**Rack-carrying robot for the hire fleet**

**Who needs it and why**
- We hire robots to warehouses by the season. They get hard use and pass between untrained crews.
- We need a low robot that drives under a loaded rack, jacks it up and carries it off. In tight aisles it must turn beneath the rack while the rack keeps its heading.

**What it must fit**
- Racks of 1,200 x 900 mm, underside 270 to 285 mm above the floor, 1,100 x 800 mm clear between legs.
- Position codes on the floor and under each rack's centre; it reads both.
- Our wall chargers: a floating nose 91 x 37 mm, centred 81 mm above the floor, with two contacts 24 mm apart. The robot may arrive 10 mm aside and 3 mm high or low.

**Targets**
- Payload 400 kg, its centre up to 1,000 mm high and 100 mm off the middle.
- Lift 60 mm within 6 s; rack legs at least 20 mm clear of the floor.
- At most 900 x 600 mm, 260 mm high when lowered, and 170 kg. Turns on the spot within 950 mm.
- 1.3 m/s on the level; ramps of 5%.
- Floor joints 3 mm high, hollows and humps of 8 mm; ground clearance at least 20 mm.
- Stops at 1 m/s² in both directions with all wheels on the floor.
- 8 h on a charge, moving half the time, half of that laden.
- ISO 3691-4. No finger can get into the lift at any height.
- A broken outer cover is changed with the load face left on.

**Volume and cost**
- 400 a year.
- Works cost up to €9,500; tooling up to €15,000 in all.

---

**What 570 kg asks of the floor**

At the brief's limits I move 170 kg of robot and 400 kg of rack, 5.6 kN. On a 5% ramp with 2% rolling resistance that takes 390 N. Two driven wheels at mid-length let the robot turn about its own middle, which the 950 mm circle wants. Castors stand at the four corners.

Six wheels on a rigid frame are no good, because a hollow would leave the drive wheels hanging. Springs fail differently. A 1 m/s² stop at a friction of 0.3 needs 1.9 kN on the drive wheels, and the empty robot weighs only 1.7 kN, so such springs would lift it off its castors. I link the wheels instead. On each side a front rocker carries a castor and the drive wheel, and a rear rocker carries the other castor. A shackle 48 mm long lets the rear rocker's nose pull the front rocker's tail down. Running forward, the levers give a drive load of (91 x front + 157 x rear castor load) / 180. With the wheels' own weight and the load central that is 40 to 42% of the laden total, whatever the floor does, and at least 34% in a stop. The front rocker swings 3° each way to steel stops, 9 mm at the drive wheel, with rubber buffers touching first.

Each wheel is 165 mm across and has a 400 W servo of 1.27 N m behind a 16:1 hub reducer. The ramp needs 390 x 0.0825 / 2 = 16 N m per wheel, and the drive gives 19 continuously. The 57 N m peak stays under the reducer's 60.

**Lifting inside 150 mm**

Between base plate and lowered deck I have 149 mm of height. A scissor that starts at 15° would need 4.45 / tan 15° = 17 kN, and its arms would cross the middle, where the cameras must look. Four screw jacks would keep the middle free, but four screws and their synchronising drive eat into the works cost. I choose bell cranks: two cross shafts, four equal cranks of 50 mm, two coupling links and four lifting links, nearly all cut from plate. Two 25 mm guide rods keep the deck on a straight line.

One crank of 30.5 mm throw drives the front shaft through a push rod. Rack, deck and plate come to about 454 kg, 4.45 kN. At mid-stroke, the worst place, that asks 4,450 x 0.0305 = 136 N m before friction. The 448:1 gearbox is rated at 160 and the drive is limited to 240. The stroke takes 159° of crank. A missed end switch lets the crank run 3° further onto a steel stop, still 7° short of dead centre.

At the 240 N m peak the rod carries 240 / 0.0305 = 7.9 kN. That alone puts 6.4 kN on the nearer shaft bearing, a 6205 with a static rating near 7.8; the coupling links pull the other way and relieve it. The gearbox's output bearings are rated for 7.5 kN, so a full stall at mid-stroke slightly overloads them. That stays open: the limit must come down to 228 N m there, and in proportion toward the ends. A jam nearer either end would load them more, as the crank nears dead centre: the rod's lever arm on the crank shrinks to 7.3 mm at the top and 3.7 at the bottom, where 240 N m would put 65 kN on the rod. So the drive's current limit falls with that arm, to 58 N m at the top and 29 at the bottom, which keeps the rod at 7.9 kN. At the top the load asks about 30 N m before friction, and at the bottom the rack isn't on the plate yet. The controller counts the crank's angle by the motor's encoder from the low switch, and keeps the count while the brake holds the crank. Whether the lower limit always overcomes friction is to be tested.

**A turning plate with a hole in it**

A centre pivot would block the view of the rack's code. I use a crossed roller ring of 115 mm bore, with two code cameras back to back under it, one looking up and one down. With the load 100 mm off and a 1 m/s² stop, the ring sees about 700 N m, or 2 x 700 / 0.178 = 7.9 kN at its track. With 4.2 kN of weight that makes about 12 kN, against 135 kN static. A 23-tooth pinion on a 50:1 worm box turns a 138-tooth gear, giving 10 rpm and 85 N m. A rack of these sizes has about 75 kg m², so 1 rad/s² needs 75 N m. A friction limiter protects the worm when somebody knocks the rack. The plate carries no wires, so it may turn endlessly.

The load plate is 8 mm S355. If the rack bears only on the plate's ends, one end takes 2.5 kN at 243 mm beyond the gear. That is 218 MPa even if only the middle 264 mm works, and 250 in a 1 m/s² stop, over the yield of S235 but not of S355. In that case the end droops 2.5 mm if the plate's full width works, and 5 mm if only the middle does.

**Making 400 a year**

The tooling limit rules out die castings and large injection moulds. Base, rockers, cranks and links are laser-cut plate, welded or bored where they need it. Shafts and the larger pins are turned 42CrMo4. Panels, ducts and the battery tray are folded sheet. The cover is 3 mm ABS, vacuum-formed. Both ends have the same outline, so one tool makes both halves and only the trimming differs. The halves meet over the wheels. With the lift down, the plate turned across to bare the screws and two of them out, a half rises 42 mm and slides off endwise: its underside passes the scanners at 230 mm and its top passes under the plate at 239. The recess surround has an undercut, so it is printed and bonded in.

The same servo motor serves both wheels, lift and plate, which keeps spares and price down. Reducers, castors, scanners, battery, drives and controller are bought.

**People, plugs and leads**

A closed apron on the deck slides inside a collar on the chassis with a 4 mm gap, and still overlaps it by 4 mm at full lift. Two safety scanners stand at opposite corners. From 1.5 m/s a 1 m/s² stop takes 1.1 m plus reaction, so the field is 1.5 m long. The bumpers guard alone only at 0.03 m/s, when docking. The charging socket is a funnel narrowing from 118 x 46 to 92 x 38 mm, which catches the nose 13 mm aside and 4 mm high or low.

Leads pass the lift in a duct on each side. Free loops to the rockers and the deck start from clips on posts.

**Assembly and service**

The lift goes together on the bench between its side plates, with the rockers already on their pins, and drops onto dowels in the welded base. Wheels and castors follow, then the deck, whose links are pinned from the open sides. Next come bearing, gear and most of the electrics, then the plate, and last the two cover halves.

**Check against the brief**

- Lift: met; 60 mm at an average of 13 mm/s takes 4.6 s of the 6. Payload: not shown. The lift's 4.7 kN rating leaves only about 5% over the load, on a guessed friction that has to be measured, with 6.7 kN for short peaks once the limit is down to 228 N m.
- Racks: the fit is met, 250 mm high under 270 and 545 wide between 800. Turning beneath is met too: the body reaches 423 mm out, the legs stand at 680. Raised to 310, the plate lifts a 285 mm rack's legs 25 mm clear, but its droop can take nearly 6 of that at the legs, which misses the 20 asked. The load plate must be thicker, for which 10 mm of height is left.
- Size and mass: met; 816 x 545 mm over the bumpers (900 x 600), a circle of about 845 mm (950), 149 kg (170).
- Speed: met, 1.5 m/s against 1.3; 3,000 rpm / 16 would allow 1.6.
- Ramp: 16 of 19 N m if the wheels roll at 2%. Castors this small may roll harder and draw on the 57 N m peak, which limits the ramp's length; to be tested.
- Joints of 3 mm: to be tested. From a standstill the worst-loaded castor pair needs about 1,150 N. The drives give 1,380 at peak, but the tyres need a friction of about 0.55 to pass on 1,150, which a dusty floor may not offer. If they slip, larger castor wheels are needed.
- Hollows and humps: 9 mm of wheel travel against 8; to be tested. At the stops the drive wheel clears its arch by only about 4 mm.
- Ground clearance: met on new, unloaded tyres, with 25 mm under the body and 21.5 under the castors' own forks, which hang lower between their wheels. The forks are rounded to 10 mm about the axle, as the standard 15 would leave only 16.5. The 1.5 mm in hand is for the tyres, which flatten under load and wear; the castors' maker has to say how much, and to confirm the load that the slimmer forks bear.
- Stopping: on the level I estimate that all castors stay down to 1.5 m/s² forward and 1.2 in reverse; to be tested. Down a 5% ramp gravity adds 0.5, so there a reverse stop with the load 100 mm off is missed. Such loads would have to go down forwards, with nothing in hand. So on ramps the safety relay must hold the robot to 0.8 m/s and a stop of 0.5 m/s², which with gravity makes 1.0 against 1.2, and must keep the 1.5 m field on, as this stop takes 0.74 m with reaction and the usual field at that speed is 0.6 m. Nothing tells the relay of a ramp yet, so it needs a safe tilt sensor that braking doesn't mislead, and the controller must slow the robot before the slope begins. Whether so gentle a stop will do on ramps is a question for the buyer.
- 8 h: 1,024 Wh allows 128 W. Driving takes about 73 and controller and sensors 32, which leaves 23 for brakes, losses and acceleration. These have to be added up, and the battery enlarged if they take more; to be tested.
- Codes: both cameras have a clear view; reading to be tested.
- Charger: met, 13 and 4 mm of catch against 10 and 3.
- Fingers: met for the lift's inside, with only 4 mm of overlap at the top. Outside it, the plate comes down to 9 mm above the scanners, a pinch point that the safety assessment must deal with. The safety relay must let the lift move only while both scanners see nobody within arm's reach of the plate; a field that does this and spares the legs of the rack and of any parked beside it has to be worked out and tested.
- ISO 3691-4: to be assessed and tested. The scanners look out at 201 to 221 mm, over the standard's lying test body of 200: they must sit lower, or another sensor must find it.
- Cover change: met, with 3 mm to spare above and below.
- Hard use by untrained crews: not shown; knocks, wear and handling have to be tested.
- Cost and tooling: not costed. Plate linkage, one motor type and one forming tool for both cover halves serve them.

I have yet to work the ramp stop with its tilt sensor and the watch over the lift into the model below. I won't release the robot until both are in and tested, the lift's current limit is tested too and the castors' maker has confirmed the forks' load, and the other points left open are settled.

design.py (build123d, millimetres) builds the pieces and their assembly, and ends with product, the parts list, where each made piece names the folder of its shop programs. Its other words: bodies: what moves as one, the first standing still; joins: how the copies of a body hold; joints: a tree, each at 0 in the pose drawn; stops: copies that meet at the end of a range; loops: pins that close a linkage; couples: gears, screws, belts and cables; rolls: how it runs on the floor; cables: drawn only; order: each copy with the way it comes from, and how far; show: about six seconds of the product at work; along: threaded on before the wire is fixed; bends: pressed aside as the other moves; carries: the load of its use; yearly: how many are made in a year; spec: the ratings, loads, sizes and flows of such a product; drives: what moves each axis; tools: tool points with their payload. Part 1 of 4:

FILE: design.py
"""Low-profile jacking robot, 400 kg: two drive wheels, each on the front one of two linked rockers, a crank-driven lift of 60 mm and a turning load plate."""

import functools
import math

from build123d import *


# Sheet and plate, as stocked
T1, T2, T_TRIM, T3, T5, T6, T8, T13, T16, T19, T25 = 1.52, 1.9, 2.66, 3.04, 4.76, 6.35, 7.94, 12.7, 15.88, 19.05, 25.4
PITCH = {3: 0.5, 4: 0.7, 5: 0.8, 6: 1, 8: 1.25, 10: 1.5}
TAP_DRILL = {3: 2.5, 4: 3.3, 5: 4.2, 6: 5, 8: 6.8, 10: 8.5}
CLEAR = {3: 3.4, 4: 4.5, 5: 5.5, 6: 6.6, 8: 9, 10: 11}
SINK = 2.24  # ISO 10642 head, in diameters
LEAD_IN, EDGE_BREAK = 0.5, 0.5
PRESS, HUB_PRESS = 0.03, 0.05  # oversize of a pressed pin, and of a shaft in its hub
SIDE_PLAY = 0.5  # beside plate as rolled or welded

# Body in plan: bowed ends, a facet at each corner, straight sides
HALF_W, BODY_NOSE, BODY_BOW, BOW_END = 272.5, 400, 500, 217
FACET_X, FACET_Y, FACET_R = 241, 270, 50
BASE_Z, RIM_Z = 25, 50
FLOOR = BASE_Z + T8
BUMPER_T, BUMPER_H, BUMPER_LEAD_X = 8, 15, 135
BUMPER_END, BUMPER_RUNOUT = (268.5, 283), 16  # where its end caps run out into the skirt, and at how many degrees to the side
BUMPER_STUB, BUMPER_STUB_Z = (8, 16), 40  # its moulded-on M8 connector
RIM_STOP, RIM_STOP_X, RIM_STOP_Y = (40, 32), 170, 215
AXLE_Z, ARCH_Z, ARCH_R, ARCH_X = 82.5, 84, 95, (227, 265)

# Shell
CREASE_Z, BROW_Z, LEDGE_Z, LEDGE_NOSE, CREASE_BLEND = 157, 186, 194, 354, 3
SHELL_T = 3
SHELL_DRAFT = 1.2  # degrees
FIELD_Y, FIELD_TOP, SCOOP_R = 386, 124, 20  # the flat field round the front recess, and its scooped brow
FASCIA_W, FASCIA_TOP, FASCIA_R, FASCIA_SAG, FASCIA_BACK, FASCIA_LIP = 236, 144, 12, 12, 380, 5
RECESS_W, RECESS_TOP, RECESS_R = 222, 111, 8
EYE_W, EYE_H, EYE_Z, EYE_T = 88, 18, 127, 2
LAMP_H, LAMP_END_H, LAMP_RAMP, LAMP_FROM_X, LAMP_TO_Y = 20, 11, 17, 211, 253
BOND, SEAM = 0.15, 0.5  # glue line; gap under the shell, and beside a lens or the fascia
SKIRT_H = RIM_Z - SEAM - BASE_Z
FRONT_POST = (116, 322)
SCANNER_AT, SCANNER_HOLE, SCANNER_HOLE_IN = (202, 296), (62, 55, 4), 2

# Load plate
PLATE_L, PLATE_BOW, PLATE_R, PLATE_TOP, PLATE_BORE, PLATE_EDGE = 750, 500, 72, 250, 117, 1
MAT_T, MAT_INSET = 3, 2
POCKETS = [(-304, 90, 42), (302, 130, 70)]  # label pockets: y, width, length
PLATE_Z = PLATE_TOP - MAT_T - T8
TRIM_D, TRIM_BORE, TRIM_GAP, TRIM_NICK, TRIM_SCREW_R = 160, 118, 1, 6, 70

# Wheel and its hub reducer
WHEEL_D, WHEEL_W, TYRE_R, HUB_D = 2 * AXLE_Z, 44, 6, 125
CAP_D, CAP_PCD, CAP_PLAY = 97, 71, 0.6
CAP_EARS, PRY_D, PRY_PCD = (122, 6), 3, 108  # two ears clock the cap; beside each is a nick to prise it out
HUB_FACE, HUB_WEB, HUB_MOUTH, HUB_BORE, HUB_WELL = 27, 7, (116, 15), 96, 60
OUTPUT_D, OUTPUT_PCD, OUTPUT_PILOT, OUTPUT_Z = 62, 46, 30, 30
REDUCER_FLANGE, REDUCER_PCD, REDUCER_PILOT, REDUCER_BACK = (112, 8), 99, 85, 58
WHEEL_RATIO = 16

# Servo motor: 60 flange, 400 W, 1.27 N m, 3000 rpm
MOTOR_W, MOTOR_PCD, MOTOR_PILOT, MOTOR_SHAFT = 60, 70, (50, 3), (14, 28)
MOTOR_L, BRAKE_L, ENCODER_L = 72, 32, 19
MOTOR_PLUGS = (60, 92)  # from the flange: phases and brake, encoder

# Side plates and suspension, in (y, z)
# On each side the chassis stands on two rockers. The front one carries a castor and the drive wheel; the rear one carries a castor and hangs on the front one by a shackle.
# The drive wheels so bear 40 to 42% of the laden weight, wherever the floor is high or low, and 34% at the least in a stop: 1 m/s2 needs a friction of 0.3.
# With 400 kg, its centre 1000 high and 100 off centre, all castors stay down to 1.5 m/s2 in a stop forward and 1.2 in reverse.
SIDE_IN, SIDE_Y, SIDE_TOP, SIDE_ARCH = 190, (-220, 230), 133, (80, 128)
SIDE_OUT = SIDE_IN + T19
SIDE_SCREWS, SIDE_DOWELS = (-208, -145, -58, 58, 125, 185), (-90, 155)
DOWEL_D, DOWEL_L = 8, 16
PIVOT_YS, PIVOT_Z = (-180, 212), 52
FRONT_PIVOT, REAR_PIVOT = PIVOT_ATS = [(y, PIVOT_Z) for y in PIVOT_YS]
PIVOT_D, PIVOT_HEAD, PIVOT_GROOVE = 20, (26, 3), (19, 1.3)
PIVOT_BUSH, PIVOT_WASHER, BUSH_FLANGE = (PIVOT_D, 23, 11.5, 30), (PIVOT_D, 28, 2), 1.5
ROCKER_HUB, ROCKER_SPIGOT, ROCKER_BOSS_R, BOSS_WINDOW = (36, 36), 30, 26, (22, 56)
ARM_IN = SIDE_OUT + BUSH_FLANGE + SIDE_PLAY
ARM_OUT = ARM_IN + T13
ARM_EDGES, RING_R = (54, 106), REDUCER_FLANGE[0] / 2 + 1  # the front arm's underside and top; its ring round the reducer
SHACKLE_Y, SHACKLE_Z, SHACKLE_L, SHACKLE_W, SHACKLE_EYE_R = 66, 57, 48, 12, 10
SHACKLE_FOOT, SHACKLE_HEAD = (SHACKLE_Y, SHACKLE_Z), (SHACKLE_Y, SHACKLE_Z + SHACKLE_L)
SHACKLE_PIN, SHACKLE_BUSH = (10, 12), (10, 12, 6)  # 0.8 kN at the most
FORK_WALL, FORK_R, FORK_SLOT, FORK_SAW, FORK_SET_BACK = 11, 9, 7, 63, 19.5  # each arm ends in a fork, which a side cutter slots
ROCK = 3  # degrees of the front rocker each way, to steel stops: 9 at the drive wheel, which then clears arch and base plate by 4
ROCKER_STOP, ROCKER_STOP_SCREWS = (38, 64), 36
BUFFER_X, BUFFER_YS, BUFFER_D, BUFFER_H, BUFFER_SQUEEZE = 218, (-232, 116), 15, 8, 1.5  # squeezed so far when the steel stops meet
WHEEL_IN = ARM_OUT + OUTPUT_Z - HUB_FACE
NOTCH_Y, NOTCH_CORNER = 79, 2
CASTOR_XS, CASTOR_Y, CASTOR_H, CASTOR_WHEEL, CASTOR_TRAIL = (170, 185), 288, 90, 63, 17  # front, rear
CASTOR_PLATE, CASTOR_HOLES, CASTOR_ROOM = (78, 5), 60, 114
REAR_PAD, REAR_PAD_AHEAD, REAR_ARM_TOP, REAR_TOE_Y, SCREW_RELIEF = (90, 84), 3, 116, 100, (14, 2.5)

# Lift linkage, in (y, z)
STROKE, ARM, LINK, THROW = 60, 50, 100, 30.5
SHAFT_YS, SHAFT_Z, LUG_AHEAD = (-180, 90), 95, 45
CRANK_AT, LIFT_RATIO = Vector(-82, 82), 448
SWING = math.degrees(math.asin(STROKE / 2 / ARM))
REACH = ARM * math.cos(math.radians(SWING))
KEY_ANGLE = 45 - SWING  # of the shafts' keys, lowered
LUG_Z = SHAFT_Z - STROKE / 2 + math.sqrt(LINK**2 - (LUG_AHEAD - REACH) ** 2)
FRONT_SHAFT = Vector(SHAFT_YS[0], SHAFT_Z)
TO_CRANK = CRANK_AT - FRONT_SHAFT
LEVER_MID = math.degrees(math.atan2(TO_CRANK.Y, TO_CRANK.X) + math.acos(REACH / TO_CRANK.length))  # the lever's chord points at the crank
CRANK_SWING = math.degrees(math.asin(STROKE / 2 / THROW))
LEVER_PIN = FRONT_SHAFT + Vector(ARM, 0).rotate(Axis.Z, LEVER_MID - SWING)
CRANK_PIN = CRANK_AT + Vector(THROW, 0).rotate(Axis.Z, LEVER_MID - CRANK_SWING)
ROD = (LEVER_PIN - CRANK_PIN).length
OVERRUN = 3  # degrees of the crank between each end of the stroke and its stop, which comes 7 short of dead centre
PIN_D, PIN_SEAT, PIN_COLLAR, BOSS_R, LINK_W, COUPLING_W = 16, 18.5, (22, 1), 15, 24, 16
PIN_BUSH, PIN_GROOVE = (PIN_D, 18, 12, 24), (15.2, 1.1)
LINK_GAP = 2  # collar and bush flange
PIN_CLIP = LINK_GAP + T13 + SIDE_PLAY
BELL_X, BELL_HUB_R, BELL_BORE, BELL_KEY = 150, 28, 32, (10, 8, 28)
LEVER_X, LEVER_HUB_R, LEVER_BORE, LEVER_KEY = 88.1, 31, 38, (10, 8, 36)
CRANK_X, CRANK_HUB_R, CRANK_R = LEVER_X + T25 - T19, 32, THROW + BOSS_R
STOP_HALF, STOP_SCREWS = 30, 22  # the crank's stop: degrees to each flank
KEY_DEPTH = {5: (3, 2.3), 10: (5, 3.3)}  # DIN 6885: in the shaft, in the hub
FRONT_BAR, REAR_BAR, SHAFT_RELIEF = 42, 36, 0.2
BEARING, BEARING_FLOAT = (25, 52, 15), 0.3  # 6205, sealed, C3: pressed on the shaft, sliding in H7
BRACKET_X, BRACKET_Y, BRACKET_TOE = 70, (-162, -38), 27
BRACKET_SCREWS, BRACKET_DOWELS = (-150, -114, -50), (-132, -82)
GEARBOX_D, GEARBOX_L, GEARBOX_PILOT, GEARBOX_PCD, GEARBOX_FLANGE = 90, 128, (64, 12), 78, 60
LUG_W, LUG_R, LUG_SCREWS, LUG_PIN_HEAD, LUG_PIN_GROOVE = 48, 14, 36, (22, 2), (14, 7)

# Deck and its guides
DECK_TOP, DECK_HALF, DECK_Y, DECK_CORNER, DECK_BORE = 195, 172, (-222, 172), 24, 184
APRON_H, APRON_GAP, COLLAR_Z, COLLAR_TOP = 43, 4, 188, 216  # apron and collar still overlap by 4 at full lift, so that no finger gets under the deck
APRON_SCREWS = ((100, DECK_Y[0]), (DECK_HALF, -100), (DECK_HALF, 80), (45, DECK_Y[1]))
DECK_WAY = T2 + APRON_GAP
COLLAR_OUT, COLLAR_TAB, COLLAR_YS, COLLAR_SCREW_Z = DECK_WAY + SHELL_T, (24, 16), (-170, 115), 180
SHELL_WAY = COLLAR_OUT + 1
DECK_Z = DECK_TOP - T13
GUIDE_X, GUIDE_Y, GUIDE_D, GUIDE_L, ROD_CHAMFER, ROD_TAP = 95, 136, 25, 180, 1, 21
FOOT_D, FOOT_FLANGE, FOOT_H, FOOT_FLOOR, FOOT_PCD, FOOT_SPIGOT = 48, (74, 10), 60, 8, 61, (25, 5)
GUIDE_TOP = FLOOR + FOOT_FLOOR + GUIDE_L
HOUSING_D, HOUSING_FLANGE, HOUSING_SPIGOT, HOUSING_PCD = 50, (70, 8), (44, 4), 60
GUIDE_OVERRUN = 1  # the guides' own stops lie beyond the crank's throw, so the drive never presses on them
HOUSING_Z = FLOOR + FOOT_H + GUIDE_OVERRUN
GUIDE_BUSH, GUIDE_BUSH_CLIP = (GUIDE_D, 40, 59), (42.5, 1.85)
HOUSING_STOP = GUIDE_TOP - HOUSING_Z - STROKE - GUIDE_OVERRUN  # the floor under the rod's washer
HOUSING_WEB = 3
STOP_WASHER = (10.5, 30, 2.5)
SWITCH_X, SWITCH_ZS, SWITCH_L, SWITCH_GAP = 48, (98, 151), 45, 1

# Turning drive
SLEW, SLEW_TRACK, SLEW_PCD, SLEW_SEAT, SLEW_SCREWS, SLEW_CHAMFER = (115, 240, 28), 178, (139, 217), 4, 12, 1.5
SLEW_SEAT_D = SLEW[1] + 0.1  # centres the bought ring within 0.05, which changes the backlash of 0.2 by 0.04
SLEW_Z = DECK_TOP - SLEW_SEAT
GEAR_Z = SLEW_Z + SLEW[2]
GEAR_H = PLATE_Z - GEAR_Z
MODULE, GEAR_TEETH, PINION_TEETH, BACKLASH, WORM_RATIO = 2, 138, 23, 0.1, 50
GEAR_BORE, GEAR_SPIGOT, GEAR_HUB, GEAR_SEAT, GEAR_FACE = 111, 4, 164, 264, (4.5, 17)
CENTRES = MODULE * (GEAR_TEETH + PINION_TEETH) / 2
PINION_ANGLE = -80
PINION_AT = Vector(CENTRES, 0).rotate(Axis.Z, PINION_ANGLE)
PINION_TURN = PINION_ANGLE * (1 + GEAR_TEETH / PINION_TEETH) + 180 + 180 / PINION_TEETH
PINION_BORE, PINION_HUB, PINION_W = 14, (34, 13), 14.5
PINION_Z = GEAR_Z + GEAR_FACE[0] - 1 - PINION_HUB[1]
WORM_H, WORM_L, WORM_OFFSET, WORM_BACK, WORM_PILOT, WORM_PCD, WORM_HOLE = 63, 76, 30, 50, (55, 3), 65, 45
HOME_R, HOME_ANGLE, HOME_M = 126, 225, 5
HOME_AT = Vector(HOME_R, 0).rotate(Axis.Z, HOME_ANGLE)
GUARD_R, GUARD_NOSE, GUARD_H, GUARD_TAB = 144, 42, 41, (30, 20)
TUBE_D, TUBE_T, TUBE_H, TUBE_SCREW_R = 108, 2, 52, 99
WELL_D, WELL_WINDOW = 90, (102, 2)

# Code cameras, back to back on a bracket
CAMERA, CAMERA_LENS, CAMERA_EARS, CAMERA_RANGE = (40, 40, 30), (20, 4), 52, 100  # the lower lens is this high over the floor
CAMERA_Z = CAMERA_RANGE + CAMERA_LENS[1] + CAMERA[2]
CAMERA_SHELF, CAMERA_LEG_Y, CAMERA_FOOT, FLOOR_WINDOW = (64, 40), 65, 24, (70, 100)

# Panels, trays and electrics
PANEL_Y, PANEL_W, PANEL_TOP, PANEL_FOOT = 378, 240, 114, (76, 24)
STOP_AT, PORT_AT = (-83, 89), (83, 81)
TUNNEL, TUNNEL_Z, TUNNEL_DEEP, TUNNEL_R = (118, 46), 81, 28, 6
THROAT, FUNNEL_DEEP = (92, 38), 24  # the mouth catches the dock's plug 13 aside and 4 high or low
CONTACT_BLOCK, CONTACT_X, CONTACT_D = (52, 22, 18), 12, 10
SOCKET_W, SOCKET_TOP, SOCKET_T, SOCKET_SCREWS = 134, 108, 35, 100
DEPTH_CAMERA, DEPTH_SCREWS = (90, 25, 26), 60
REAR_PANEL_Y, REAR_BROW, CONTROL_Z, CONTROL_PITCH = 377, (150, 12), 84, 38  # stop, brake release, reset, power and key in a row
CONTROL_ATS = [(CONTROL_PITCH * k, CONTROL_Z) for k in (2, 1, 0, -1, -2)]
TRAY_POST, DECK_POST, SHELL_POST = 90, 25, 65
REAR_POSTS, REAR_SHELL_POST = [(141, 228), (141, 346), (250, 250)], (144, 314)
TRAY_Z = FLOOR + TRAY_POST
TRAY_TOP = TRAY_Z + T3
TRAY_BACK_POST, TRAY_NOTCH = 234, (108, -272)
SCANNER_Z, SCANNER_BASE, SCANNER_HEAD, SCANNER_SCREWS, SCANNER_LID_SCREWS = 158, (50, 37), (44, 35), 28, 41
HAT_W, HAT_FOOT, HAT_L = 56, 19, 42
BATTERY, BATTERY_Y, STRAP_Y, STRAP_W, STRAP_FOOT = (260, 166, 146), 265, 282, 40, 20  # 6.3 litres, 163 Wh/l
PAN_TONGUE, PAN_WALLS, PAN_END, PAN_SIDE = (40, 19), (113, 20), (24, 118), (-72, -52)  # front and rear wall; where end and side walls run
PAD, PAD_SQUEEZE, PADS_APART = (25, 38, 4), 1, 190
STRAP_H = FLOOR + T2 + BATTERY[2] + PAD[2] - PAD_SQUEEZE - TRAY_TOP
DRIVE, DRIVE_AT, DRIVE_SCREWS = (38, 86, 95), (246, 146), 60
CONTROLLER, CONTROLLER_AT = (160, 38, 92), (0, -248)
RELAY, RELAY_AT = (120, 44, 26), (0, -304)
CONVERTER, CONVERTER_AT = (100, 56, 26), (-42, -302)
CONTACTOR, CONTACTOR_ATS = (40, 30, 30), ((-164, 186), (43, -298), (86, -298))  # main, dock, hand port
FUSES, FUSES_AT = (68, 76, 16), (-190, 266)
SPEAKER_AT, SPEAKER_SCREWS = (20, -180), 42
ANTENNA_AT, ANTENNA_SCREWS = (92, -334), 26
BOARD, BOARD_AT, BOARD_HOLES, BOARD_POST, BOARD_CORNER = (104, 76, 1.6), (180, -274), (95, 67), 8, 2
LED_BOARD, LED_BOARD_Z, LED_SCREWS, LED_SCREW_Z = (66, 34, 1.6), 53, 30, 42
EAR = 7  # from a box to its screws

# Cable ways
DUCT_W, DUCT_Y, DUCT_POST, DUCT_POST_YS = 43, (-214, 134), 30, (-202, 108)
DUCT_X, DUCT_Z, DUCT_TOP = DECK_HALF + COLLAR_OUT, SIDE_TOP + DUCT_POST, LEDGE_Z - SHELL_T - SEAM
CABLE_POST, CABLE_POSTS = 130, [(-90, 56), (90, 56), (52, 56), (-56, 56)]  # where the free loops start
DECK_POSTS = [(-40, -102), (-82, -66)]  # where they end under the deck
TIE_SLOT, TIE_PITCH = (3, 6), 40


def bow_y(x):
    return BODY_NOSE - BODY_BOW + math.sqrt(BODY_BOW**2 - x**2)


BOW_SLOPE = math.asin(BOW_END / BODY_BOW)
FACET_FRONT = Vector(FACET_X, -bow_y(BOW_END) + (FACET_X - BOW_END) * math.tan(BOW_SLOPE))
FACET_SIDE = Vector(HALF_W, -FACET_Y)
FACET_OUT = (FACET_SIDE - FACET_FRONT).normalized().rotate(Axis.Z, -90)
CORNERS = [(1, 1), (-1, 1), (1, -1), (-1, -1)]  # what takes the front right corner to each corner

# Round the front half of the shell: the wall in plan, the crease's height, the ledge in plan, the blend's length (0: the middle of an arc)
SHELL_ROWS = [
    ((-HALF_W, -55), BROW_Z, (-266, -53), 9),
    ((-HALF_W, -98), CREASE_Z, (-245, -100), 7),
    ((-HALF_W, -232), CREASE_Z, (-245, -236), 14),
    ((-HALF_W, -FACET_Y), CREASE_Z, (-249, -271), 11),
    ((-261, -295), CREASE_Z, (-252, -296), 11),
    ((-FACET_X, -bow_y(FACET_X)), CREASE_Z, (-229, -319), 16),
    ((-207, -bow_y(207)), CREASE_Z, (-204, -344), 13),
    ((-180, -bow_y(180)), CREASE_Z, (-178, -338), 0),
    ((-150, -bow_y(150)), CREASE_Z, (-150, -330), 14),
    ((0, -BODY_NOSE), CREASE_Z, (0, -LEDGE_NOSE), 0),
    ((FACET_X, -bow_y(FACET_X)), CREASE_Z, (200, -306), 17),
    ((HALF_W, -FACET_Y), CREASE_Z, (245, -240), 11),
    ((HALF_W, -98), CREASE_Z, (245, -100), 7),
    ((HALF_W, -55), BROW_Z, (266, -53), 9),
]

UP, DOWN = (Align.CENTER, Align.CENTER, Align.MIN), (Align.CENTER, Align.CENTER, Align.MAX)
SIDES = (-1, 1)  # left, right


# ---------------------------------------------------------------- patterns and features


def circle_of(diameter, count, start=0, about=(0, 0)):
    return [(about[0] + diameter / 2 * math.cos(a), about[1] + diameter / 2 * math.sin(a)) for a in (math.radians(start + 360 * k / count) for k in range(count))]


def grid_of(across, along, about=(0, 0)):
    return [(about[0] + i * across / 2, about[1] + j * along / 2) for i in SIDES for j in SIDES]


def pair_of(apart, about=(0, 0), angle=0):
    return circle_of(apart, 2, angle, about)


def both_sides(points):
    return [(s * x, y) for s in SIDES for x, y in points]


def holes(points, d, z=0, depth=None):
    with Locations(*[(x, y, z) for x, y in points]):
        Hole(d / 2, depth)


def sunk_holes(points, d, plane):
    """For countersunk screws, from the plane's side."""
    with Locations(*[plane.location * Pos(x, y) for x, y in points]):
        CounterSinkHole(CLEAR[d] / 2, SINK * d / 2, counter_sink_angle=90)


def blind_taps(places, d, depth):
    with Locations(*places):
        Cylinder(d / 2, depth, align=DOWN, mode=Mode.SUBTRACT)
        Cylinder(TAP_DRILL[d] / 2, depth + 3 * PITCH[d], align=DOWN, mode=Mode.SUBTRACT)


def lead_in(points, d, z, way=1):
    """Chamfers the mouth of a bore that opens up (way 1) or down."""
    with Locations(*[Location((x, y, z), (90 - 90 * way, 0, 0)) for x, y in points]):
        Cone(d / 2, d / 2 + LEAD_IN, LEAD_IN, align=DOWN, mode=Mode.SUBTRACT)


def turned(profile, mode=Mode.ADD):
    """Revolves (diameter, z) points about Z."""
    with BuildSketch(Plane.XZ) as section:
        Polygon(*[(d / 2, z) for d, z in profile], align=None)
    revolve(section.sketch, Axis.Z, mode=mode)


def groove(size, z):
    """(diameter, width), from z up."""
    d, width = size
    turned([(d, z), (2 * d, z), (2 * d, z + width), (d, z + width)], Mode.SUBTRACT)


def hub_keyway(bore, width):
    Box(bore / 2 + KEY_DEPTH[width][1], width, 100, align=(Align.MIN, Align.CENTER, Align.CENTER), mode=Mode.SUBTRACT)


def round_corners(sketch, points, radius):
    fillet([sketch.vertices().sort_by_distance((*p, 0)[:3])[0] for p in points], radius)


def hull(circles):
    """The outline that a band takes round (x, y, radius) circles, listed anticlockwise."""
    spans = []
    for (x, y, r), (u, v, s) in zip(circles, circles[1:] + circles[:1]):
        out = math.atan2(v - y, u - x) - math.acos((r - s) / math.hypot(u - x, v - y))
        n = Vector(math.cos(out), math.sin(out))
        spans.append(Edge.make_line(Vector(x, y) + n * r, Vector(u, v) + n * s))
    return Face(Wire([e for a, b in zip(spans, spans[1:] + spans[:1]) for e in (a, Edge.make_tangent_arc(a @ 1, a % 1, b @ 0))]))


def folded(points, t, r):
    """Section of a bent sheet: one skin follows the points, and the metal lies to their left."""
    p = [Vector(*q) for q in points]
    left = [(b - a).normalized().rotate(Axis.Z, 90) for a, b in zip(p, p[1:])]
    other = [q + (m + n) * (t / (1 + m.dot(n))) for q, m, n in zip(p, left[:1] + left, left + left[-1:])]
    with BuildSketch() as section:
        Polygon(*p, *other[::-1], align=None)
        for k in range(1, len(p) - 1):
            outer, inner = (p[k], other[k]) if left[k - 1].cross(left[k]).Z > 0 else (other[k], p[k])
            round_corners(section, [tuple(outer)], r + t)
            round_corners(section, [tuple(inner)], r)
    return section.sketch


@functools.cache
def body_plan(inset=0):
    front = [Vector(BOW_END, -bow_y(BOW_END)), FACET_FRONT, FACET_SIDE]
    side = [(p.X, p.Y) for p in front] + [(p.X, -p.Y) for p in front[::-1]]
    with BuildSketch() as plan:
        with BuildLine():
            for s in SIDES:
                Polyline([(s * x, y) for x, y in side])
                ThreePointArc((-BOW_END, s * bow_y(BOW_END)), (0, s * BODY_NOSE), (BOW_END, s * bow_y(BOW_END)))
        make_face()
        round_corners(plan, both_sides(side[1:-1]), FACET_R)
        if inset:
            offset(amount=-inset)
    return plan.sketch


def plate_plan(inset=0):
    with BuildSketch() as plan:
        Rectangle(2 * (HALF_W - inset), 2 * PLATE_L)
        for s in SIDES:
            with Locations(Location((0, s * (PLATE_BOW - PLATE_L / 2)), 90 * s)):
                Circle(PLATE_BOW - inset, mode=Mode.INTERSECT)
        fillet(plan.vertices(), PLATE_R - inset)
    return plan.sketch


def deck_plan(grow=0):
    with BuildSketch() as plan:
        with Locations((0, sum(DECK_Y) / 2)):
            RectangleRounded(2 * (DECK_HALF + grow), DECK_Y[1] - DECK_Y[0] + 2 * grow, DECK_CORNER + grow)
    return plan.sketch


def doorway(width, top, radius, sag=0):
    """An opening that reaches down to the floor; with sag, its top is bowed."""
    left, right = pair_of(width, (0, top - sag), 180)
    with BuildSketch() as way:
        with BuildLine():
            Polyline(left, (left[0], 0), (right[0], 0), right)
            if sag:
                ThreePointArc(right, (0, top), left)
            else:
                Line(right, left)
        make_face()
        if radius:
            fillet(way.vertices(), radius)
    return way.sketch


def gear_plan(teeth):
    pitch_r, angle = MODULE * teeth / 2, math.radians(20)
    base_r, tip_r, root_r = pitch_r * math.cos(angle), pitch_r + MODULE, pitch_r - 1.25 * MODULE
    involute = lambda a: math.tan(a) - a
    half = lambda r: (math.pi * MODULE / 2 - BACKLASH) / (2 * pitch_r) + involute(angle) - involute(math.acos(min(base_r / r, 1)))
    start, edges = max(base_r, root_r), []
    for k in range(teeth):
        at = lambda r, side, k=k: Vector(r, 0).rotate(Axis.Z, 360 * k / teeth + side * math.degrees(half(r)))
        for side in SIDES:
            edges.append(Edge.make_three_point_arc(*(at(r, side) for r in (start, (start + tip_r) / 2, tip_r))))
            if start > root_r:
                edges.append(Edge.make_line(at(root_r, side), at(start, side)))
        edges += [Edge.make_line(at(tip_r, -1), at(tip_r, 1)), Edge.make_line(at(root_r, 1), at(root_r, -1, k + 1))]
    return Face(Wire.combine(edges)[0])


def upright(at, way):
    """A plane that faces a level way, with its y up."""
    return Plane(at, Vector(0, 0, 1).cross(Vector(way)), way)


def apron_screws(z, out=0):
    """Round the deck's edge, facing outward."""
    ways = [(0, -1), (1, 0), (1, 0), (0, 1)]
    return [upright((s * x, y, z), (s * u, v)).offset(out) for s in SIDES for (x, y), (u, v) in zip(APRON_SCREWS, ways)]


def corner_plane(sx, sy, inset, z):
    """On a corner's facet, facing inward."""
    at = (FACET_FRONT + FACET_SIDE) / 2 - FACET_OUT * inset
    return upright((sx * at.X, sy * at.Y, z), (-sx * FACET_OUT.X, -sy * FACET_OUT.Y))


def eared(size, at, angle=0):
    """Where the two screws of a box with ears go."""
    return pair_of(size[0] + 2 * EAR, at, angle)


CASTOR_ATS = [(s * x, e * CASTOR_Y) for x, e in zip(CASTOR_XS, SIDES) for s in SIDES]
CASTOR_SCREWS = grid_of(CASTOR_HOLES, CASTOR_HOLES)
FRONT_POSTS = both_sides([(FRONT_POST[0], -FRONT_POST[1]), (FRONT_POST[0], -TRAY_BACK_POST)])
TRAY_POSTS = FRONT_POSTS + both_sides(REAR_POSTS)
SHELL_SCREWS = both_sides([(FRONT_POST[0], -FRONT_POST[1])]) + both_sides([REAR_SHELL_POST])
GUIDES = both_sides([(GUIDE_X, GUIDE_Y)])
FOOT_SCREWS = [p for at in GUIDES for p in circle_of(FOOT_PCD, 3, 90, at)]
HOUSING_SCREWS = [p for at in GUIDES for p in circle_of(HOUSING_PCD, 4, 45, at)]
MODULE_SCREWS = both_sides([(SIDE_IN + T19 / 2, y) for y in SIDE_SCREWS]) + [(BRACKET_X + T16 / 2, y) for y in BRACKET_SCREWS]
MODULE_DOWELS = both_sides([(SIDE_IN + T19 / 2, y) for y in SIDE_DOWELS]) + [(BRACKET_X + T16 / 2, y) for y in BRACKET_DOWELS]
STOP_FEET = pair_of(STOP_SCREWS, (CRANK_X + T19 / 2, CRANK_AT.X), 90)
BUFFERS = both_sides([(BUFFER_X, y) for y in BUFFER_YS])
DRIVE_FEET = [p for at in both_sides([DRIVE_AT]) for p in pair_of(DRIVE_SCREWS, at, 90)]
SOCKET_Y = -PANEL_Y + T2
SOCKET_FEET = pair_of(SOCKET_SCREWS, (0, SOCKET_Y + SOCKET_T / 2))
PANEL_FEET = pair_of(PANEL_FOOT[0] + PANEL_W / 2, (0, -PANEL_Y + PANEL_FOOT[1] - 7))
REAR_PANEL_FEET = pair_of(PANEL_FOOT[0] + PANEL_W / 2, (0, REAR_PANEL_Y - PANEL_FOOT[1] + 7))
PAN_FEET = grid_of(PAN_TONGUE[0] / 2, BATTERY[1] + 2 * PAN_TONGUE[1] - 12, (0, BATTERY_Y))
STRAP_FEET = grid_of(BATTERY[0] + 2 * STRAP_FOOT - 12, STRAP_W / 2, (0, STRAP_Y))
SWITCH_FEET = pair_of(18, (SWITCH_X - 14, GUIDE_Y), 90)
CAMERA_FEET = pair_of(CAMERA_EARS - 10, (0, CAMERA_LEG_Y + CAMERA_FOOT - 7))
SOUND_D, SOUND_HOLES = 8, [SPEAKER_AT, *circle_of(32, 6, 0, SPEAKER_AT)]
SPEAKER_FEET = grid_of(SPEAKER_SCREWS, SPEAKER_SCREWS, SPEAKER_AT)
FLOOR_EARS = eared(CONVERTER, CONVERTER_AT) + eared(CONTROLLER, CONTROLLER_AT) + [p for at in CONTACTOR_ATS for p in eared(CONTACTOR[1:], at, 90)]
BASE_M4 = BUFFERS + PANEL_FEET + REAR_PANEL_FEET + PAN_FEET + SWITCH_FEET + FLOOR_EARS
DUCT_POSTS = both_sides([(SIDE_IN + T19 / 2, y) for y in DUCT_POST_YS])
LUG_ATS = [(s * (BELL_X + T19 / 2), y + LUG_AHEAD) for y in SHAFT_YS for s in SIDES]
LUG_FEET = [p for at in LUG_ATS for p in pair_of(LUG_SCREWS, at, 90)]
WORM_SCREWS = circle_of(WORM_PCD, 4, 45, tuple(PINION_AT))
TUBE_SCREWS = circle_of(2 * TUBE_SCREW_R, 3, 45)
GUARD_SLANT = math.degrees(math.acos((GUARD_R - GUARD_NOSE) / CENTRES))
GUARD_FLAT = CENTRES * math.sin(math.radians(GUARD_SLANT))
GUARD_SCREWS = [tuple(Vector(GUARD_R + GUARD_TAB[1] - 6, -s * GUARD_FLAT / 2).rotate(Axis.Z, s * GUARD_SLANT))[:2] for s in SIDES]
GUARD_FEET = [tuple(Vector(*p).rotate(Axis.Z, PINION_ANGLE))[:2] for p in GUARD_SCREWS]
PLATE_SCREWS = circle_of(SLEW_PCD[0], SLEW_SCREWS, 180 / SLEW_SCREWS)
SCANNERS = [(s * SCANNER_AT[0], s * SCANNER_AT[1]) for s in SIDES]
HAT_FEET = [pair_of(HAT_W + 2 * HAT_FOOT - 12, at, -45) for at in SCANNERS]
ANTENNA_FEET = [p for at in both_sides([ANTENNA_AT]) for p in pair_of(ANTENNA_SCREWS, at)]
BOARD_FEET = grid_of(*BOARD_HOLES, BOARD_AT)
FRONT_TRAY_TAPS = HAT_FEET[0] + eared(RELAY, RELAY_AT) + ANTENNA_FEET
LEFT_TRAY_TAPS, RIGHT_TRAY_TAPS = eared(FUSES[1:], FUSES_AT, 90), HAT_FEET[1]


# ---------------------------------------------------------------- shell


def shell_ring(points):
    """One closed section of the shell, through a point of each row, with its corners blended."""
    blends = [row[3] for row in SHELL_ROWS] * 2
    corners = [k for k, blend in enumerate(blends) if blend]
    spans = []
    for a, b in zip(corners, corners[1:] + corners[:1]):
        span = Edge.make_three_point_arc(*points[a : b + 1]) if b - a == 2 else Edge.make_line(points[a], points[b])
        spans.append(span.trim(blends[a] / span.length, 1 - blends[b] / span.length))
    return Wire([e for a, b in zip(spans, spans[1:] + spans[:1]) for e in (a, Edge.make_spline([a @ 1, b @ 0], [a % 1, b % 0]))])


def inward(points):
    """For each corner of an outline, the level shift that moves both its sides in by 1."""
    shifts = []
    for a, p, b in zip(points[-1:] + points[:-1], points, points[1:] + points[:1]):
        m, n = (Vector(-d.Y, d.X).normalized() for d in (p - a, b - p))
        shifts.append((m + n) / (1 + m.dot(n)))
    return shifts


@functools.cache
def shell_body(wall=0, foot=RIM_Z):
    """The shell as a solid from z = foot up: wall, crease, slope and ledge. With wall, the room inside it."""
    rows = SHELL_ROWS + [((-x, -y), z, (-u, -v), blend) for (x, y), z, (u, v), blend in SHELL_ROWS]
    plan, ledge = [Vector(*r[0]) for r in rows], [Vector(*r[2], LEDGE_Z) for r in rows]
    draft, up, stations = math.tan(math.radians(SHELL_DRAFT)), Vector(0, 0, 1), []
    for row, p, p_in, top, top_in in zip(rows, plan, inward(plan), ledge, inward(ledge)):
        on_wall = lambda z: p + p_in * (wall + (z - RIM_Z) * draft) + up * z
        slope = math.atan2((top - on_wall(row[1])).dot(p_in.normalized()), LEDGE_Z - row[1])
        crease = on_wall(row[1] - wall * math.tan(slope / 2))
        top = top + top_in * wall * math.tan(math.pi / 4 - slope / 2) - up * wall
        blend, along = CREASE_BLEND * (1 - wall / 4), (top - crease).normalized()
        rounded = lambda c, a, b: [c + a * blend, c + (a + b) * blend / 4, c + b * blend]
        stations.append([on_wall(foot), *rounded(crease, (on_wall(foot) - crease).normalized(), along), *rounded(top, -along, top_in)])
    rings = [shell_ring(list(points)) for points in zip(*stations)]
    bands = [Shell.make_loft(rings[a:b], ruled=b - a == 2) for a, b in ((0, 2), (1, 4), (3, 5), (4, 7))]
    return Solid(Shell([Face(rings[0]), *(f for band in bands for f in band.faces()), Face(rings[-1])])).fix()


def lamp_ends(sx, sy):
    """Both ends of a corner lamp, each as a plane on the outline: x runs into the lamp, y up."""
    ends = []
    for at, along in (((LAMP_FROM_X, -bow_y(LAMP_FROM_X)), (math.cos(BOW_SLOPE), math.sin(BOW_SLOPE))), ((HALF_W, -LAMP_TO_Y), (0, -1))):
        way = Vector(sx * along[0], sy * along[1])
        ends.append(Plane((sx * at[0], sy * at[1], RIM_Z), way, way.cross(Vector(0, 0, 1))))
    return ends


def lamp_room(sx, sy, beside=0, over=0):
    """What a corner lamp takes out of the wall."""
    with BuildPart() as room:
        for end, mode in zip(lamp_ends(sx, sy), (Mode.ADD, Mode.INTERSECT)):
            with BuildSketch(end):
                Polygon((-beside, -1), (130, -1), (130, LAMP_H + over), (LAMP_RAMP - beside, LAMP_H + over), (-beside, LAMP_END_H + over), align=None)
            extrude(amount=90, both=True, mode=mode)
    return room.part


SCANNER_HOLE_AT = Location(SCANNERS[0], 225) * Pos(-SCANNER_HOLE_IN, 0)
SHELL_PIERCE = SHELL_T + 5
FRONT_SHELL = (SHELL_SCREWS[:2], (FASCIA_W + 2 * SEAM, FASCIA_TOP + BOND, FASCIA_R, FASCIA_SAG))  # the fascia's adhesive fills the gap at its sides
REAR_SHELL = ([(x, -y) for x, y in SHELL_SCREWS[2:]], (RECESS_W, RECESS_TOP, RECESS_R, 0))


def shell_half(screws, way, turn):
    """Lies toward the front, as it leaves the tool that both halves share. It comes off under the load plate: 42 up, then endwise."""
    with BuildPart() as shell:
        add(shell_body())
        add(shell_body(SHELL_T, RIM_Z - 5), mode=Mode.SUBTRACT)
        with BuildSketch(Plane.XY.offset(LEDGE_Z - SHELL_PIERCE)):
            add(deck_plan(SHELL_WAY), rotation=turn)
            with Locations(SCANNER_HOLE_AT):
                RectangleRounded(*SCANNER_HOLE)
            with Locations(*screws):
                Circle(CLEAR[6] / 2)  # M5, with room for the plastic to grow
        extrude(amount=SHELL_PIERCE + 1, mode=Mode.SUBTRACT)
        with Locations((0, 0, ARCH_Z)):
            Cylinder(ARCH_R, 3 * HALF_W, rotation=(0, 90, 0), mode=Mode.SUBTRACT)
        with Locations((0, -SEAM / 2)):
            Box(3 * HALF_W, 2 * BODY_NOSE, PLATE_TOP, align=(Align.CENTER, Align.MIN, Align.MIN), mode=Mode.SUBTRACT)  # the halves meet over the wheels
        extrude(Plane.XZ.offset(PANEL_Y - 10) * doorway(*way), 50, mode=Mode.SUBTRACT)
        add([lamp_room(*corner, SEAM, BOND) for corner in CORNERS[:2]], mode=Mode.SUBTRACT)
    return shell.part


def make_front_shell():
    return shell_half(*FRONT_SHELL, 0)


def make_rear_shell():
    return shell_half(*REAR_SHELL, 180)


def collar_screws(out=0):
    """On the collar's inside, facing the deck."""
    return [upright((s * (DECK_HALF + DECK_WAY + out), y, COLLAR_SCREW_Z), (-s, 0)).location for s in SIDES for y in COLLAR_YS]


def make_collar():
    width, drop = COLLAR_TAB
    with BuildPart() as collar:
        with BuildSketch(Plane.XY.offset(COLLAR_Z - drop)):
            add(deck_plan(COLLAR_OUT))
            add(deck_plan(DECK_WAY), mode=Mode.SUBTRACT)
            with Locations((0, DECK_Y[1])):
                Rectangle(SEAM, 3 * COLLAR_OUT, mode=Mode.SUBTRACT)
        extrude(amount=COLLAR_TOP - COLLAR_Z + drop)
        with BuildSketch():
            Rectangle(BODY_NOSE, 2 * BODY_NOSE)
            with Locations(*[(0, y) for y in COLLAR_YS]):
                Rectangle(BODY_NOSE, width, mode=Mode.SUBTRACT)  # tabs, which are screwed to the ducts
        extrude(amount=COLLAR_Z, mode=Mode.SUBTRACT)
        with Locations(*collar_screws()):
            Hole(CLEAR[3] / 2, 2 * SHELL_T)
    return collar.part


def make_fascia():  # a bonded insert, painted with the shell, as its brow overhangs the forming tool
    height = FASCIA_TOP + FASCIA_LIP - RIM_Z
    lean = height * math.tan(math.radians(SHELL_DRAFT))
    with BuildPart() as fascia:
        for inset, share, top in ((0, 1, FASCIA_TOP), (SHELL_T + 2 * BOND, 0.75, FASCIA_TOP + FASCIA_LIP)):  # face, glue lip
            with BuildPart():
                with Locations((0, BODY_BOW - BODY_NOSE, RIM_Z)):
                    Cone(BODY_BOW - inset, BODY_BOW - inset - lean, height, align=UP)
                extrude(Plane.XZ.offset(FASCIA_BACK) * doorway(share * FASCIA_W, top, FASCIA_R, share**2 * FASCIA_SAG), 40, mode=Mode.INTERSECT)
        with BuildSketch(Plane.YZ):
            with Locations((-FIELD_Y - 40, 0)):
                RectangleRounded(80, 2 * (FIELD_TOP + SCOOP_R), SCOOP_R)
        extrude(amount=FASCIA_W, both=True, mode=Mode.SUBTRACT)
        with BuildSketch(Plane.XZ.offset(FASCIA_BACK)):
            add(doorway(RECESS_W, RECESS_TOP, RECESS_R))
            with Locations((0, EYE_Z)):
                SlotOverall(EYE_W, EYE_H)
        extrude(amount=40, mode=Mode.SUBTRACT)
    return fascia.part


def make_camera_window():
    with BuildPart() as window:
        with BuildSketch():
            SlotOverall(EYE_W - BOND, EYE_H - BOND)
        extrude(amount=EYE_T)
    return window.part


def lamp_lens(sx):
    with BuildPart() as lens:
        with BuildSketch(Plane.XY.offset(RIM_Z)):
            add(body_plan())
            add(body_plan(SHELL_T), mode=Mode.SUBTRACT)
        extrude(amount=LAMP_H + 1)
        add(lamp_room(sx, 1), mode=Mode.INTERSECT)
    return lens.part


def make_right_lens():
    return lamp_lens(1)


def make_left_lens():
    with BuildPart() as lens:
        mirror(lamp_lens(1), Plane.YZ)
    return lens.part


# ---------------------------------------------------------------- welded frame


def make_base_plate():
    with BuildPart() as base:
        with BuildSketch() as plan:
            add(body_plan(T5))
            with Locations(*both_sides([(SIDE_OUT + 0.5 + 40, 0)])):
                RectangleRounded(80, 2 * NOTCH_Y, 6, mode=Mode.SUBTRACT)
            round_corners(plan, grid_of(2 * (HALF_W - T5), 2 * NOTCH_Y), NOTCH_CORNER)
            with Locations(*both_sides([(SIDE_OUT + SIDE_PLAY + BOSS_WINDOW[0] / 2, y) for y in PIVOT_YS])):
                RectangleRounded(*BOSS_WINDOW, 3, mode=Mode.SUBTRACT)
            with Locations(*CASTOR_ATS):
                Circle(CASTOR_ROOM / 2, mode=Mode.SUBTRACT)
            RectangleRounded(*FLOOR_WINDOW, 8, mode=Mode.SUBTRACT)  # the floor camera sees 120 x 80 through it
        extrude(amount=T8)
        chamfer(base.edges().filter_by(Plane.XY), EDGE_BREAK)
        below = Plane.XY.rotated((0, 180, 0))
        for points, d in ((MODULE_SCREWS + STOP_FEET, 8), (DRIVE_FEET + SOCKET_FEET, 5), (CAMERA_FEET, 4)):
            sunk_holes([(-x, y) for x, y in points], d, below)
        for points, d in ((MODULE_DOWELS, DOWEL_D - PRESS), (GUIDES, FOOT_SPIGOT[0]), (FOOT_SCREWS, 6), (TRAY_POSTS + CABLE_POSTS, 5), (BASE_M4, 4), (SPEAKER_FEET, 3), (SOUND_HOLES, SOUND_D)):
            holes(points, d)
            lead_in(points, d, 0, -1)
    return base.part


def skirt_strip():
    """As cut and rolled."""
    with BuildPart() as skirt:
        with BuildSketch():
            add(body_plan())
            add(body_plan(T5), mode=Mode.SUBTRACT)
            Rectangle(3 * HALF_W, 2 * BODY_NOSE, align=(Align.CENTER, Align.MAX), mode=Mode.INTERSECT)
        extrude(amount=SKIRT_H)
        with Locations((0, 0, ARCH_Z - BASE_Z)):
            Cylinder(ARCH_R, 3 * HALF_W, rotation=(0, 90, 0), mode=Mode.SUBTRACT)
        with Locations(*led_posts(CORNERS[:2], LED_SCREW_Z - BASE_Z)):
            Hole(1.5, 2 * T5)
        with Locations(bumper_lead(BUMPER_STUB_Z - BASE_Z)):
            Hole(BUMPER_STUB[0] / 2 + SIDE_PLAY, 2 * T5)
    return skirt.part


def make_skirt():
    with BuildPart() as skirt:
        add(skirt_strip())
        chamfer(skirt.edges().filter_by(Plane.XY).filter_by(lambda edge: abs((edge @ 0.5).X) > HALF_W - EDGE_BREAK), EDGE_BREAK)  # both outer edges, on round the nose
    return skirt.part


def make_rim_stop():  # backs the shell's rim against a knock
    with BuildPart() as stop:
        with BuildSketch() as plan:
            Rectangle(*RIM_STOP, align=(Align.CENTER, Align.MIN))
            fillet(plan.vertices().group_by(Axis.Y)[-1], 6)
        extrude(amount=T3)
    return stop.part


def led_posts(corners, z):
    return [corner_plane(*corner, T5, z).location * Pos(x, 0) for corner in corners for x, _ in pair_of(LED_SCREWS)]


def bumper_lead(z):
    at = Vector(BUMPER_LEAD_X, -bow_y(BUMPER_LEAD_X), z)
    return Plane(at, z_dir=Vector(0, BODY_BOW - BODY_NOSE, z) - at).location


ARCH_HALF = math.degrees(math.acos((FLOOR - ARCH_Z) / (ARCH_R + T3)))  # down to the base plate


def make_wheel_arch():
    with BuildPart() as arch:
        with BuildSketch(Plane.XZ.rotated((0, 0, 90 - ARCH_HALF))) as section:
            with Locations((ARCH_R, 0)):
                Rectangle(T3, ARCH_X[1] - ARCH_X[0], align=Align.MIN)
        revolve(section.sketch, Axis.Z, 2 * ARCH_HALF)
    return arch.part


# ---------------------------------------------------------------- rockers and wheels; plates lie with (y, z) of the robot as their (x, y)


def heading(start, end):
    return math.degrees(math.atan2(end.Y - start.Y, end.X - start.X))


def rocked(point, angle):
    """Where a point of the front rocker goes."""
    return Vector(FRONT_PIVOT) + (Vector(point) - FRONT_PIVOT).rotate(Axis.Z, angle)


def rear_rock(angle):
    """How far the shackle turns the rear rocker when the front one drops its wheel by so many degrees."""
    pivot, foot, head = Vector(REAR_PIVOT), Vector(SHACKLE_FOOT), rocked(SHACKLE_HEAD, -angle)
    arm, reach = (foot - pivot).length, (head - pivot).length
    return heading(pivot, head) + math.degrees(math.acos((arm**2 + reach**2 - SHACKLE_L**2) / (2 * arm * reach))) - heading(pivot, foot)


def landing(y, level, pivot, angle):
    """The point at y, ahead of a rocker's pivot, that comes down to a level after so many degrees."""
    a = math.radians(angle)
    return y, PIVOT_Z + (level - PIVOT_Z + (pivot[0] - y) * math.sin(a)) / math.cos(a)

SIDE_HUMP = rocked((0, AXLE_Z), ROCK).Y + RING_R  # the rocker stop lies on it, over the arm's ring
BUFFER_TOP = FLOOR + BUFFER_H - BUFFER_SQUEEZE
FRONT_SAW, REAR_SAW = circle_of(2 * FORK_SET_BACK, 1, 0, SHACKLE_HEAD) + circle_of(2 * FORK_SET_BACK, 1, 135, SHACKLE_FOOT)
PAD_FRONT, PAD_TOP = CASTOR_Y - REAR_PAD_AHEAD - REAR_PAD[1] / 2, CASTOR_H + T8


def seats_and_fork(seats, eye_at, saw_at):
    for at, d in [*seats, (eye_at, SHACKLE_PIN[0] - PRESS)]:
        holes([at], d)
        lead_in([at], d, 0, -1)
        lead_in([at], d, T13)
    with Locations((*saw_at, T13 / 2)):
        Cylinder(FORK_SAW / 2, FORK_SLOT, mode=Mode.SUBTRACT)


def make_rocker_arm():
    nose, tail, (under, top) = -CASTOR_Y - CASTOR_PLATE[0] / 2, SHACKLE_Y + FORK_WALL, ARM_EDGES
    over_buffer = [landing(y, BUFFER_TOP, FRONT_PIVOT, ROCK) for y in (BUFFER_YS[0] - BUFFER_D, PIVOT_YS[0])]
    fork = [(tail, SHACKLE_HEAD[1] + s * FORK_WALL) for s in SIDES]
    outline = [(nose, CASTOR_H - 6), (-281, CASTOR_H - 6), *over_buffer, (PIVOT_YS[0], under), (0, under), (0, fork[0][1]), *fork, (0, AXLE_Z + RING_R - 10), (0, top), (nose, top)]
    with BuildPart() as arm:
        with BuildSketch() as plan:
            Polygon(*outline, align=None)
            with Locations((0, AXLE_Z)):
                Circle(RING_R)
            with Locations(FRONT_PIVOT):
                Circle(ROCKER_BOSS_R)
            fillet(plan.vertices().filter_by(lambda v: v.X < tail - 1 and abs(v.Y - PIVOT_Z) > 1e-3), 5)
            round_corners(plan, fork, FORK_R)
        extrude(amount=T13)
        seats_and_fork([((0, AXLE_Z), REDUCER_PILOT), (FRONT_PIVOT, ROCKER_SPIGOT)], SHACKLE_HEAD, FRONT_SAW)
        holes(circle_of(REDUCER_PCD, 6, 0, (0, AXLE_Z)), 6)
    return arm.part


def make_rear_arm():  # its toe lands flat on the base plate when the drive wheel has dropped all the way
    swing, nose, tip, pivot = rear_rock(ROCK), SHACKLE_Y - FORK_WALL, CASTOR_Y + CASTOR_HOLES / 2 - SCREW_RELIEF[0] / 2, PIVOT_YS[1]
    toe = [landing(y, FLOOR, REAR_PIVOT, swing) for y in (nose, REAR_TOE_Y)]
    over_buffer = [landing(y, BUFFER_TOP, REAR_PIVOT, swing) for y in (REAR_TOE_Y + 6, pivot)]
    back = [(tip, PAD_TOP + 6), (PAD_FRONT + 10, REAR_ARM_TOP), (pivot + 14, REAR_ARM_TOP), (pivot - 30, 78), (nose, SHACKLE_Z + FORK_WALL - 1)]
    with BuildPart() as arm:
        with BuildSketch() as plan:
            Polygon(*toe, *over_buffer, (pivot + 20, PIVOT_Z), (PAD_FRONT, CASTOR_H - 6), (PAD_FRONT, PAD_TOP), (tip, PAD_TOP), *back, align=None)
            with Locations(REAR_PIVOT):
                Circle(ROCKER_BOSS_R)
            with Locations((CASTOR_Y - CASTOR_HOLES / 2, PAD_TOP)):
                SlotOverall(SCREW_RELIEF[0], 2 * SCREW_RELIEF[1], mode=Mode.SUBTRACT)  # for a castor screw's tip
            round_corners(plan, [toe[0], back[-1]], FORK_R)
            round_corners(plan, [toe[1], over_buffer[0], *back[:-1]], 4)
        extrude(amount=T13)
        seats_and_fork([(REAR_PIVOT, ROCKER_SPIGOT)], SHACKLE_FOOT, REAR_SAW)
    return arm.part


def make_shackle():
    eyes = pair_of(SHACKLE_L)
    with BuildPart() as shackle:
        with BuildSketch() as plan:
            Rectangle(SHACKLE_L, SHACKLE_W)
            with Locations(*eyes):
                Circle(SHACKLE_EYE_R)
            fillet(plan.vertices().filter_by(lambda v: abs(v.X) < SHACKLE_L / 2 and abs(v.Y) > 1), SHACKLE_EYE_R)
        extrude(amount=T6)
        holes(eyes, SHACKLE_BUSH[1])
        lead_in(eyes, SHACKLE_BUSH[1], 0, -1)
    return shackle.part


ROCKER_STOP_HOLES = pair_of(ROCKER_STOP_SCREWS, angle=90)


def make_rocker_stop():  # screwed on the side plate, at the origin
    with BuildPart() as stop:
        with BuildSketch(), Locations((ARM_OUT - SIDE_OUT + T19 / 2, 0)):
            RectangleRounded(*ROCKER_STOP, 4, align=(Align.MAX, Align.CENTER))
        extrude(amount=T8)
        sunk_holes(ROCKER_STOP_HOLES, 8, Plane.XY.offset(T8))
    return stop.part


def make_rear_pad():  # the castor stands at the origin
    with BuildPart() as pad:
        with BuildSketch(), Locations((0, -REAR_PAD_AHEAD)):
            RectangleRounded(*REAR_PAD, 4)
        extrude(amount=T8)
        holes(CASTOR_SCREWS, 8)
    return pad.part


def make_castor_pad():  # the castor stands at the origin
    with BuildPart() as pad:
        with BuildSketch() as plan:
            with Locations((ARM_IN - CASTOR_XS[0], 0)):
                Rectangle(ARM_IN - CASTOR_XS[0] + CASTOR_PLATE[0] / 2, CASTOR_PLATE[0], align=(Align.MAX, Align.CENTER))
            fillet(plan.vertices().group_by(Axis.X)[0], 6)
        extrude(amount=T8)
        holes(CASTOR_SCREWS, 8)
    return pad.part


ROCKER_HUB_PROFILE = [(ROCKER_SPIGOT - 1, 0), (ROCKER_SPIGOT - 0.04, LEAD_IN), (ROCKER_SPIGOT - 0.04, T13), (ROCKER_HUB[0], T13), ROCKER_HUB]


def make_rocker_hub():  # takes two bushes far enough apart to keep one rocker upright
    with BuildPart() as hub:
        turned([(0, 0), *ROCKER_HUB_PROFILE, (0, ROCKER_HUB[1])])
        holes([(0, 0)], PIVOT_BUSH[1])
        lead_in([(0, 0)], PIVOT_BUSH[1], 0, -1)
        lead_in([(0, 0)], PIVOT_BUSH[1], ROCKER_HUB[1])
    return hub.part


PIVOT_WASHER_Z = ARM_IN - SIDE_IN + ROCKER_HUB[1] + BUSH_FLANGE
PIVOT_CLIP = PIVOT_WASHER_Z + PIVOT_WASHER[2]
PIVOT_L = PIVOT_CLIP + PIVOT_GROOVE[1] + 2.5
PIVOT_PROFILE = [(PIVOT_D - 1, PIVOT_L), (PIVOT_D - 0.04, PIVOT_L - LEAD_IN), (PIVOT_D - 0.04, T19 + SIDE_PLAY), (PIVOT_D + PRESS, T19), (PIVOT_D + PRESS, 0), (PIVOT_HEAD[0], 0)]


def make_pivot_pin():  # pressed through the side plate from within
    with BuildPart() as pin:
        turned([(0, PIVOT_L), *PIVOT_PROFILE, (PIVOT_HEAD[0], -PIVOT_HEAD[1]), (0, -PIVOT_HEAD[1])])
        groove(PIVOT_GROOVE, PIVOT_CLIP)
    return pin.part


HUB_BACK = [(HUB_MOUTH[0], 0), (HUB_MOUTH[0], HUB_MOUTH[1]), (HUB_BORE, HUB_MOUTH[1]), (HUB_BORE, HUB_FACE), (OUTPUT_PILOT + 1, HUB_FACE), (OUTPUT_PILOT, HUB_FACE + LEAD_IN), (OUTPUT_PILOT, HUB_FACE + HUB_WEB)]
HUB_FRONT = [(CAP_D + CAP_PLAY, WHEEL_W), (CAP_D + CAP_PLAY, WHEEL_W - T_TRIM), (HUB_WELL, WHEEL_W - T_TRIM), (HUB_WELL, HUB_FACE + HUB_WEB)]
EAR_SLOT = [size + CAP_PLAY for size in CAP_EARS]
PRY_NICKS, PRY_DEPTH = [(s * PRY_PCD / 2, s * EAR_SLOT[1] / 2) for s in SIDES], 4


def make_wheel_hub():
    with BuildPart() as hub:
        turned([(HUB_D, WHEEL_W), (HUB_D, 0), *HUB_BACK, *HUB_FRONT[::-1]])
        holes(circle_of(OUTPUT_PCD, 6), CLEAR[6])
        holes(circle_of(CAP_PCD, 4), 4)
        holes(PRY_NICKS, PRY_D, WHEEL_W, PRY_DEPTH)
        with BuildSketch(Plane.XY.offset(WHEEL_W)):
            SlotOverall(*EAR_SLOT)
        extrude(amount=-T_TRIM, mode=Mode.SUBTRACT)
    return hub.part


def make_tyre():
    with BuildPart() as tyre:
        Cylinder(WHEEL_D / 2, WHEEL_W, align=UP)
        fillet(tyre.edges().filter_by(GeomType.CIRCLE), TYRE_R)
        Hole(HUB_D / 2)
    return tyre.part


def make_wheel_cap():
    with BuildPart() as cap:
        with BuildSketch():
            Circle(CAP_D / 2)
            SlotOverall(*CAP_EARS)
        extrude(amount=T_TRIM)
        sunk_holes(circle_of(CAP_PCD, 4), 4, Plane.XY.offset(T_TRIM))
    return cap.part


# ---------------------------------------------------------------- lift


DUCT_TAP = 9


def foot_holes(screws, dowels, thickness):
    """Tapped and dowel holes in the lower edge of a plate that stands on the base."""
    edge = lambda y: Plane((y, FLOOR, thickness / 2), z_dir=(0, -1, 0)).location
    blind_taps(map(edge, screws), 8, 15)
    with Locations(*map(edge, dowels)):
        Hole(DOWEL_D / 2, 11)


def make_right_side_plate():
    (front, rear), (arch_w, arch_top) = SIDE_Y, SIDE_ARCH
    seats = [(y, SHAFT_Z) for y in SHAFT_YS]
    top = [(rear, 74), (rear - 45, 78), (SHAFT_YS[1] + 28, SIDE_TOP), (75, SIDE_TOP), (45, SIDE_HUMP), (-45, SIDE_HUMP), (-100, 112), (-135, 112), (-160, SIDE_TOP), (front, SIDE_TOP)]
    with BuildPart() as plate:
        with BuildSketch() as plan:
            Polygon((front, FLOOR), (rear, FLOOR), *top, align=None)
            round_corners(plan, top, 12)
            add(doorway(arch_w, arch_top, 10), mode=Mode.SUBTRACT)
        extrude(amount=T19)
        holes(seats, BEARING[1] - 10)
        holes(seats, BEARING[1], 0, BEARING[2] + BEARING_FLOAT)
        lead_in(seats, BEARING[1], 0, -1)
        holes(PIVOT_ATS, PIVOT_D)
        lead_in(PIVOT_ATS, PIVOT_D, 0, -1)
        foot_holes(SIDE_SCREWS, SIDE_DOWELS, T19)
        blind_taps([Plane((y, SIDE_TOP, T19 / 2), z_dir=(0, 1, 0)).location for y in DUCT_POST_YS], 5, DUCT_TAP)
        with Locations(*[Plane((y, SIDE_HUMP, T19 / 2), z_dir=(0, 1, 0)) for _, y in ROCKER_STOP_HOLES]):
            Hole(4, SIDE_HUMP - arch_top + 1)
    return plate.part


def make_left_side_plate():
    with BuildPart() as plate:
        mirror(make_right_side_plate(), Plane.XY.offset(T19 / 2))
    return plate.part


GEARBOX_TAPS = circle_of(GEARBOX_PCD, 8, 22.5)
GEARBOX_SCREWS = [(CRANK_AT.X + x, CRANK_AT.Y + y) for x, y in GEARBOX_TAPS]
BRACKET_R = GEARBOX_D / 2 + 2
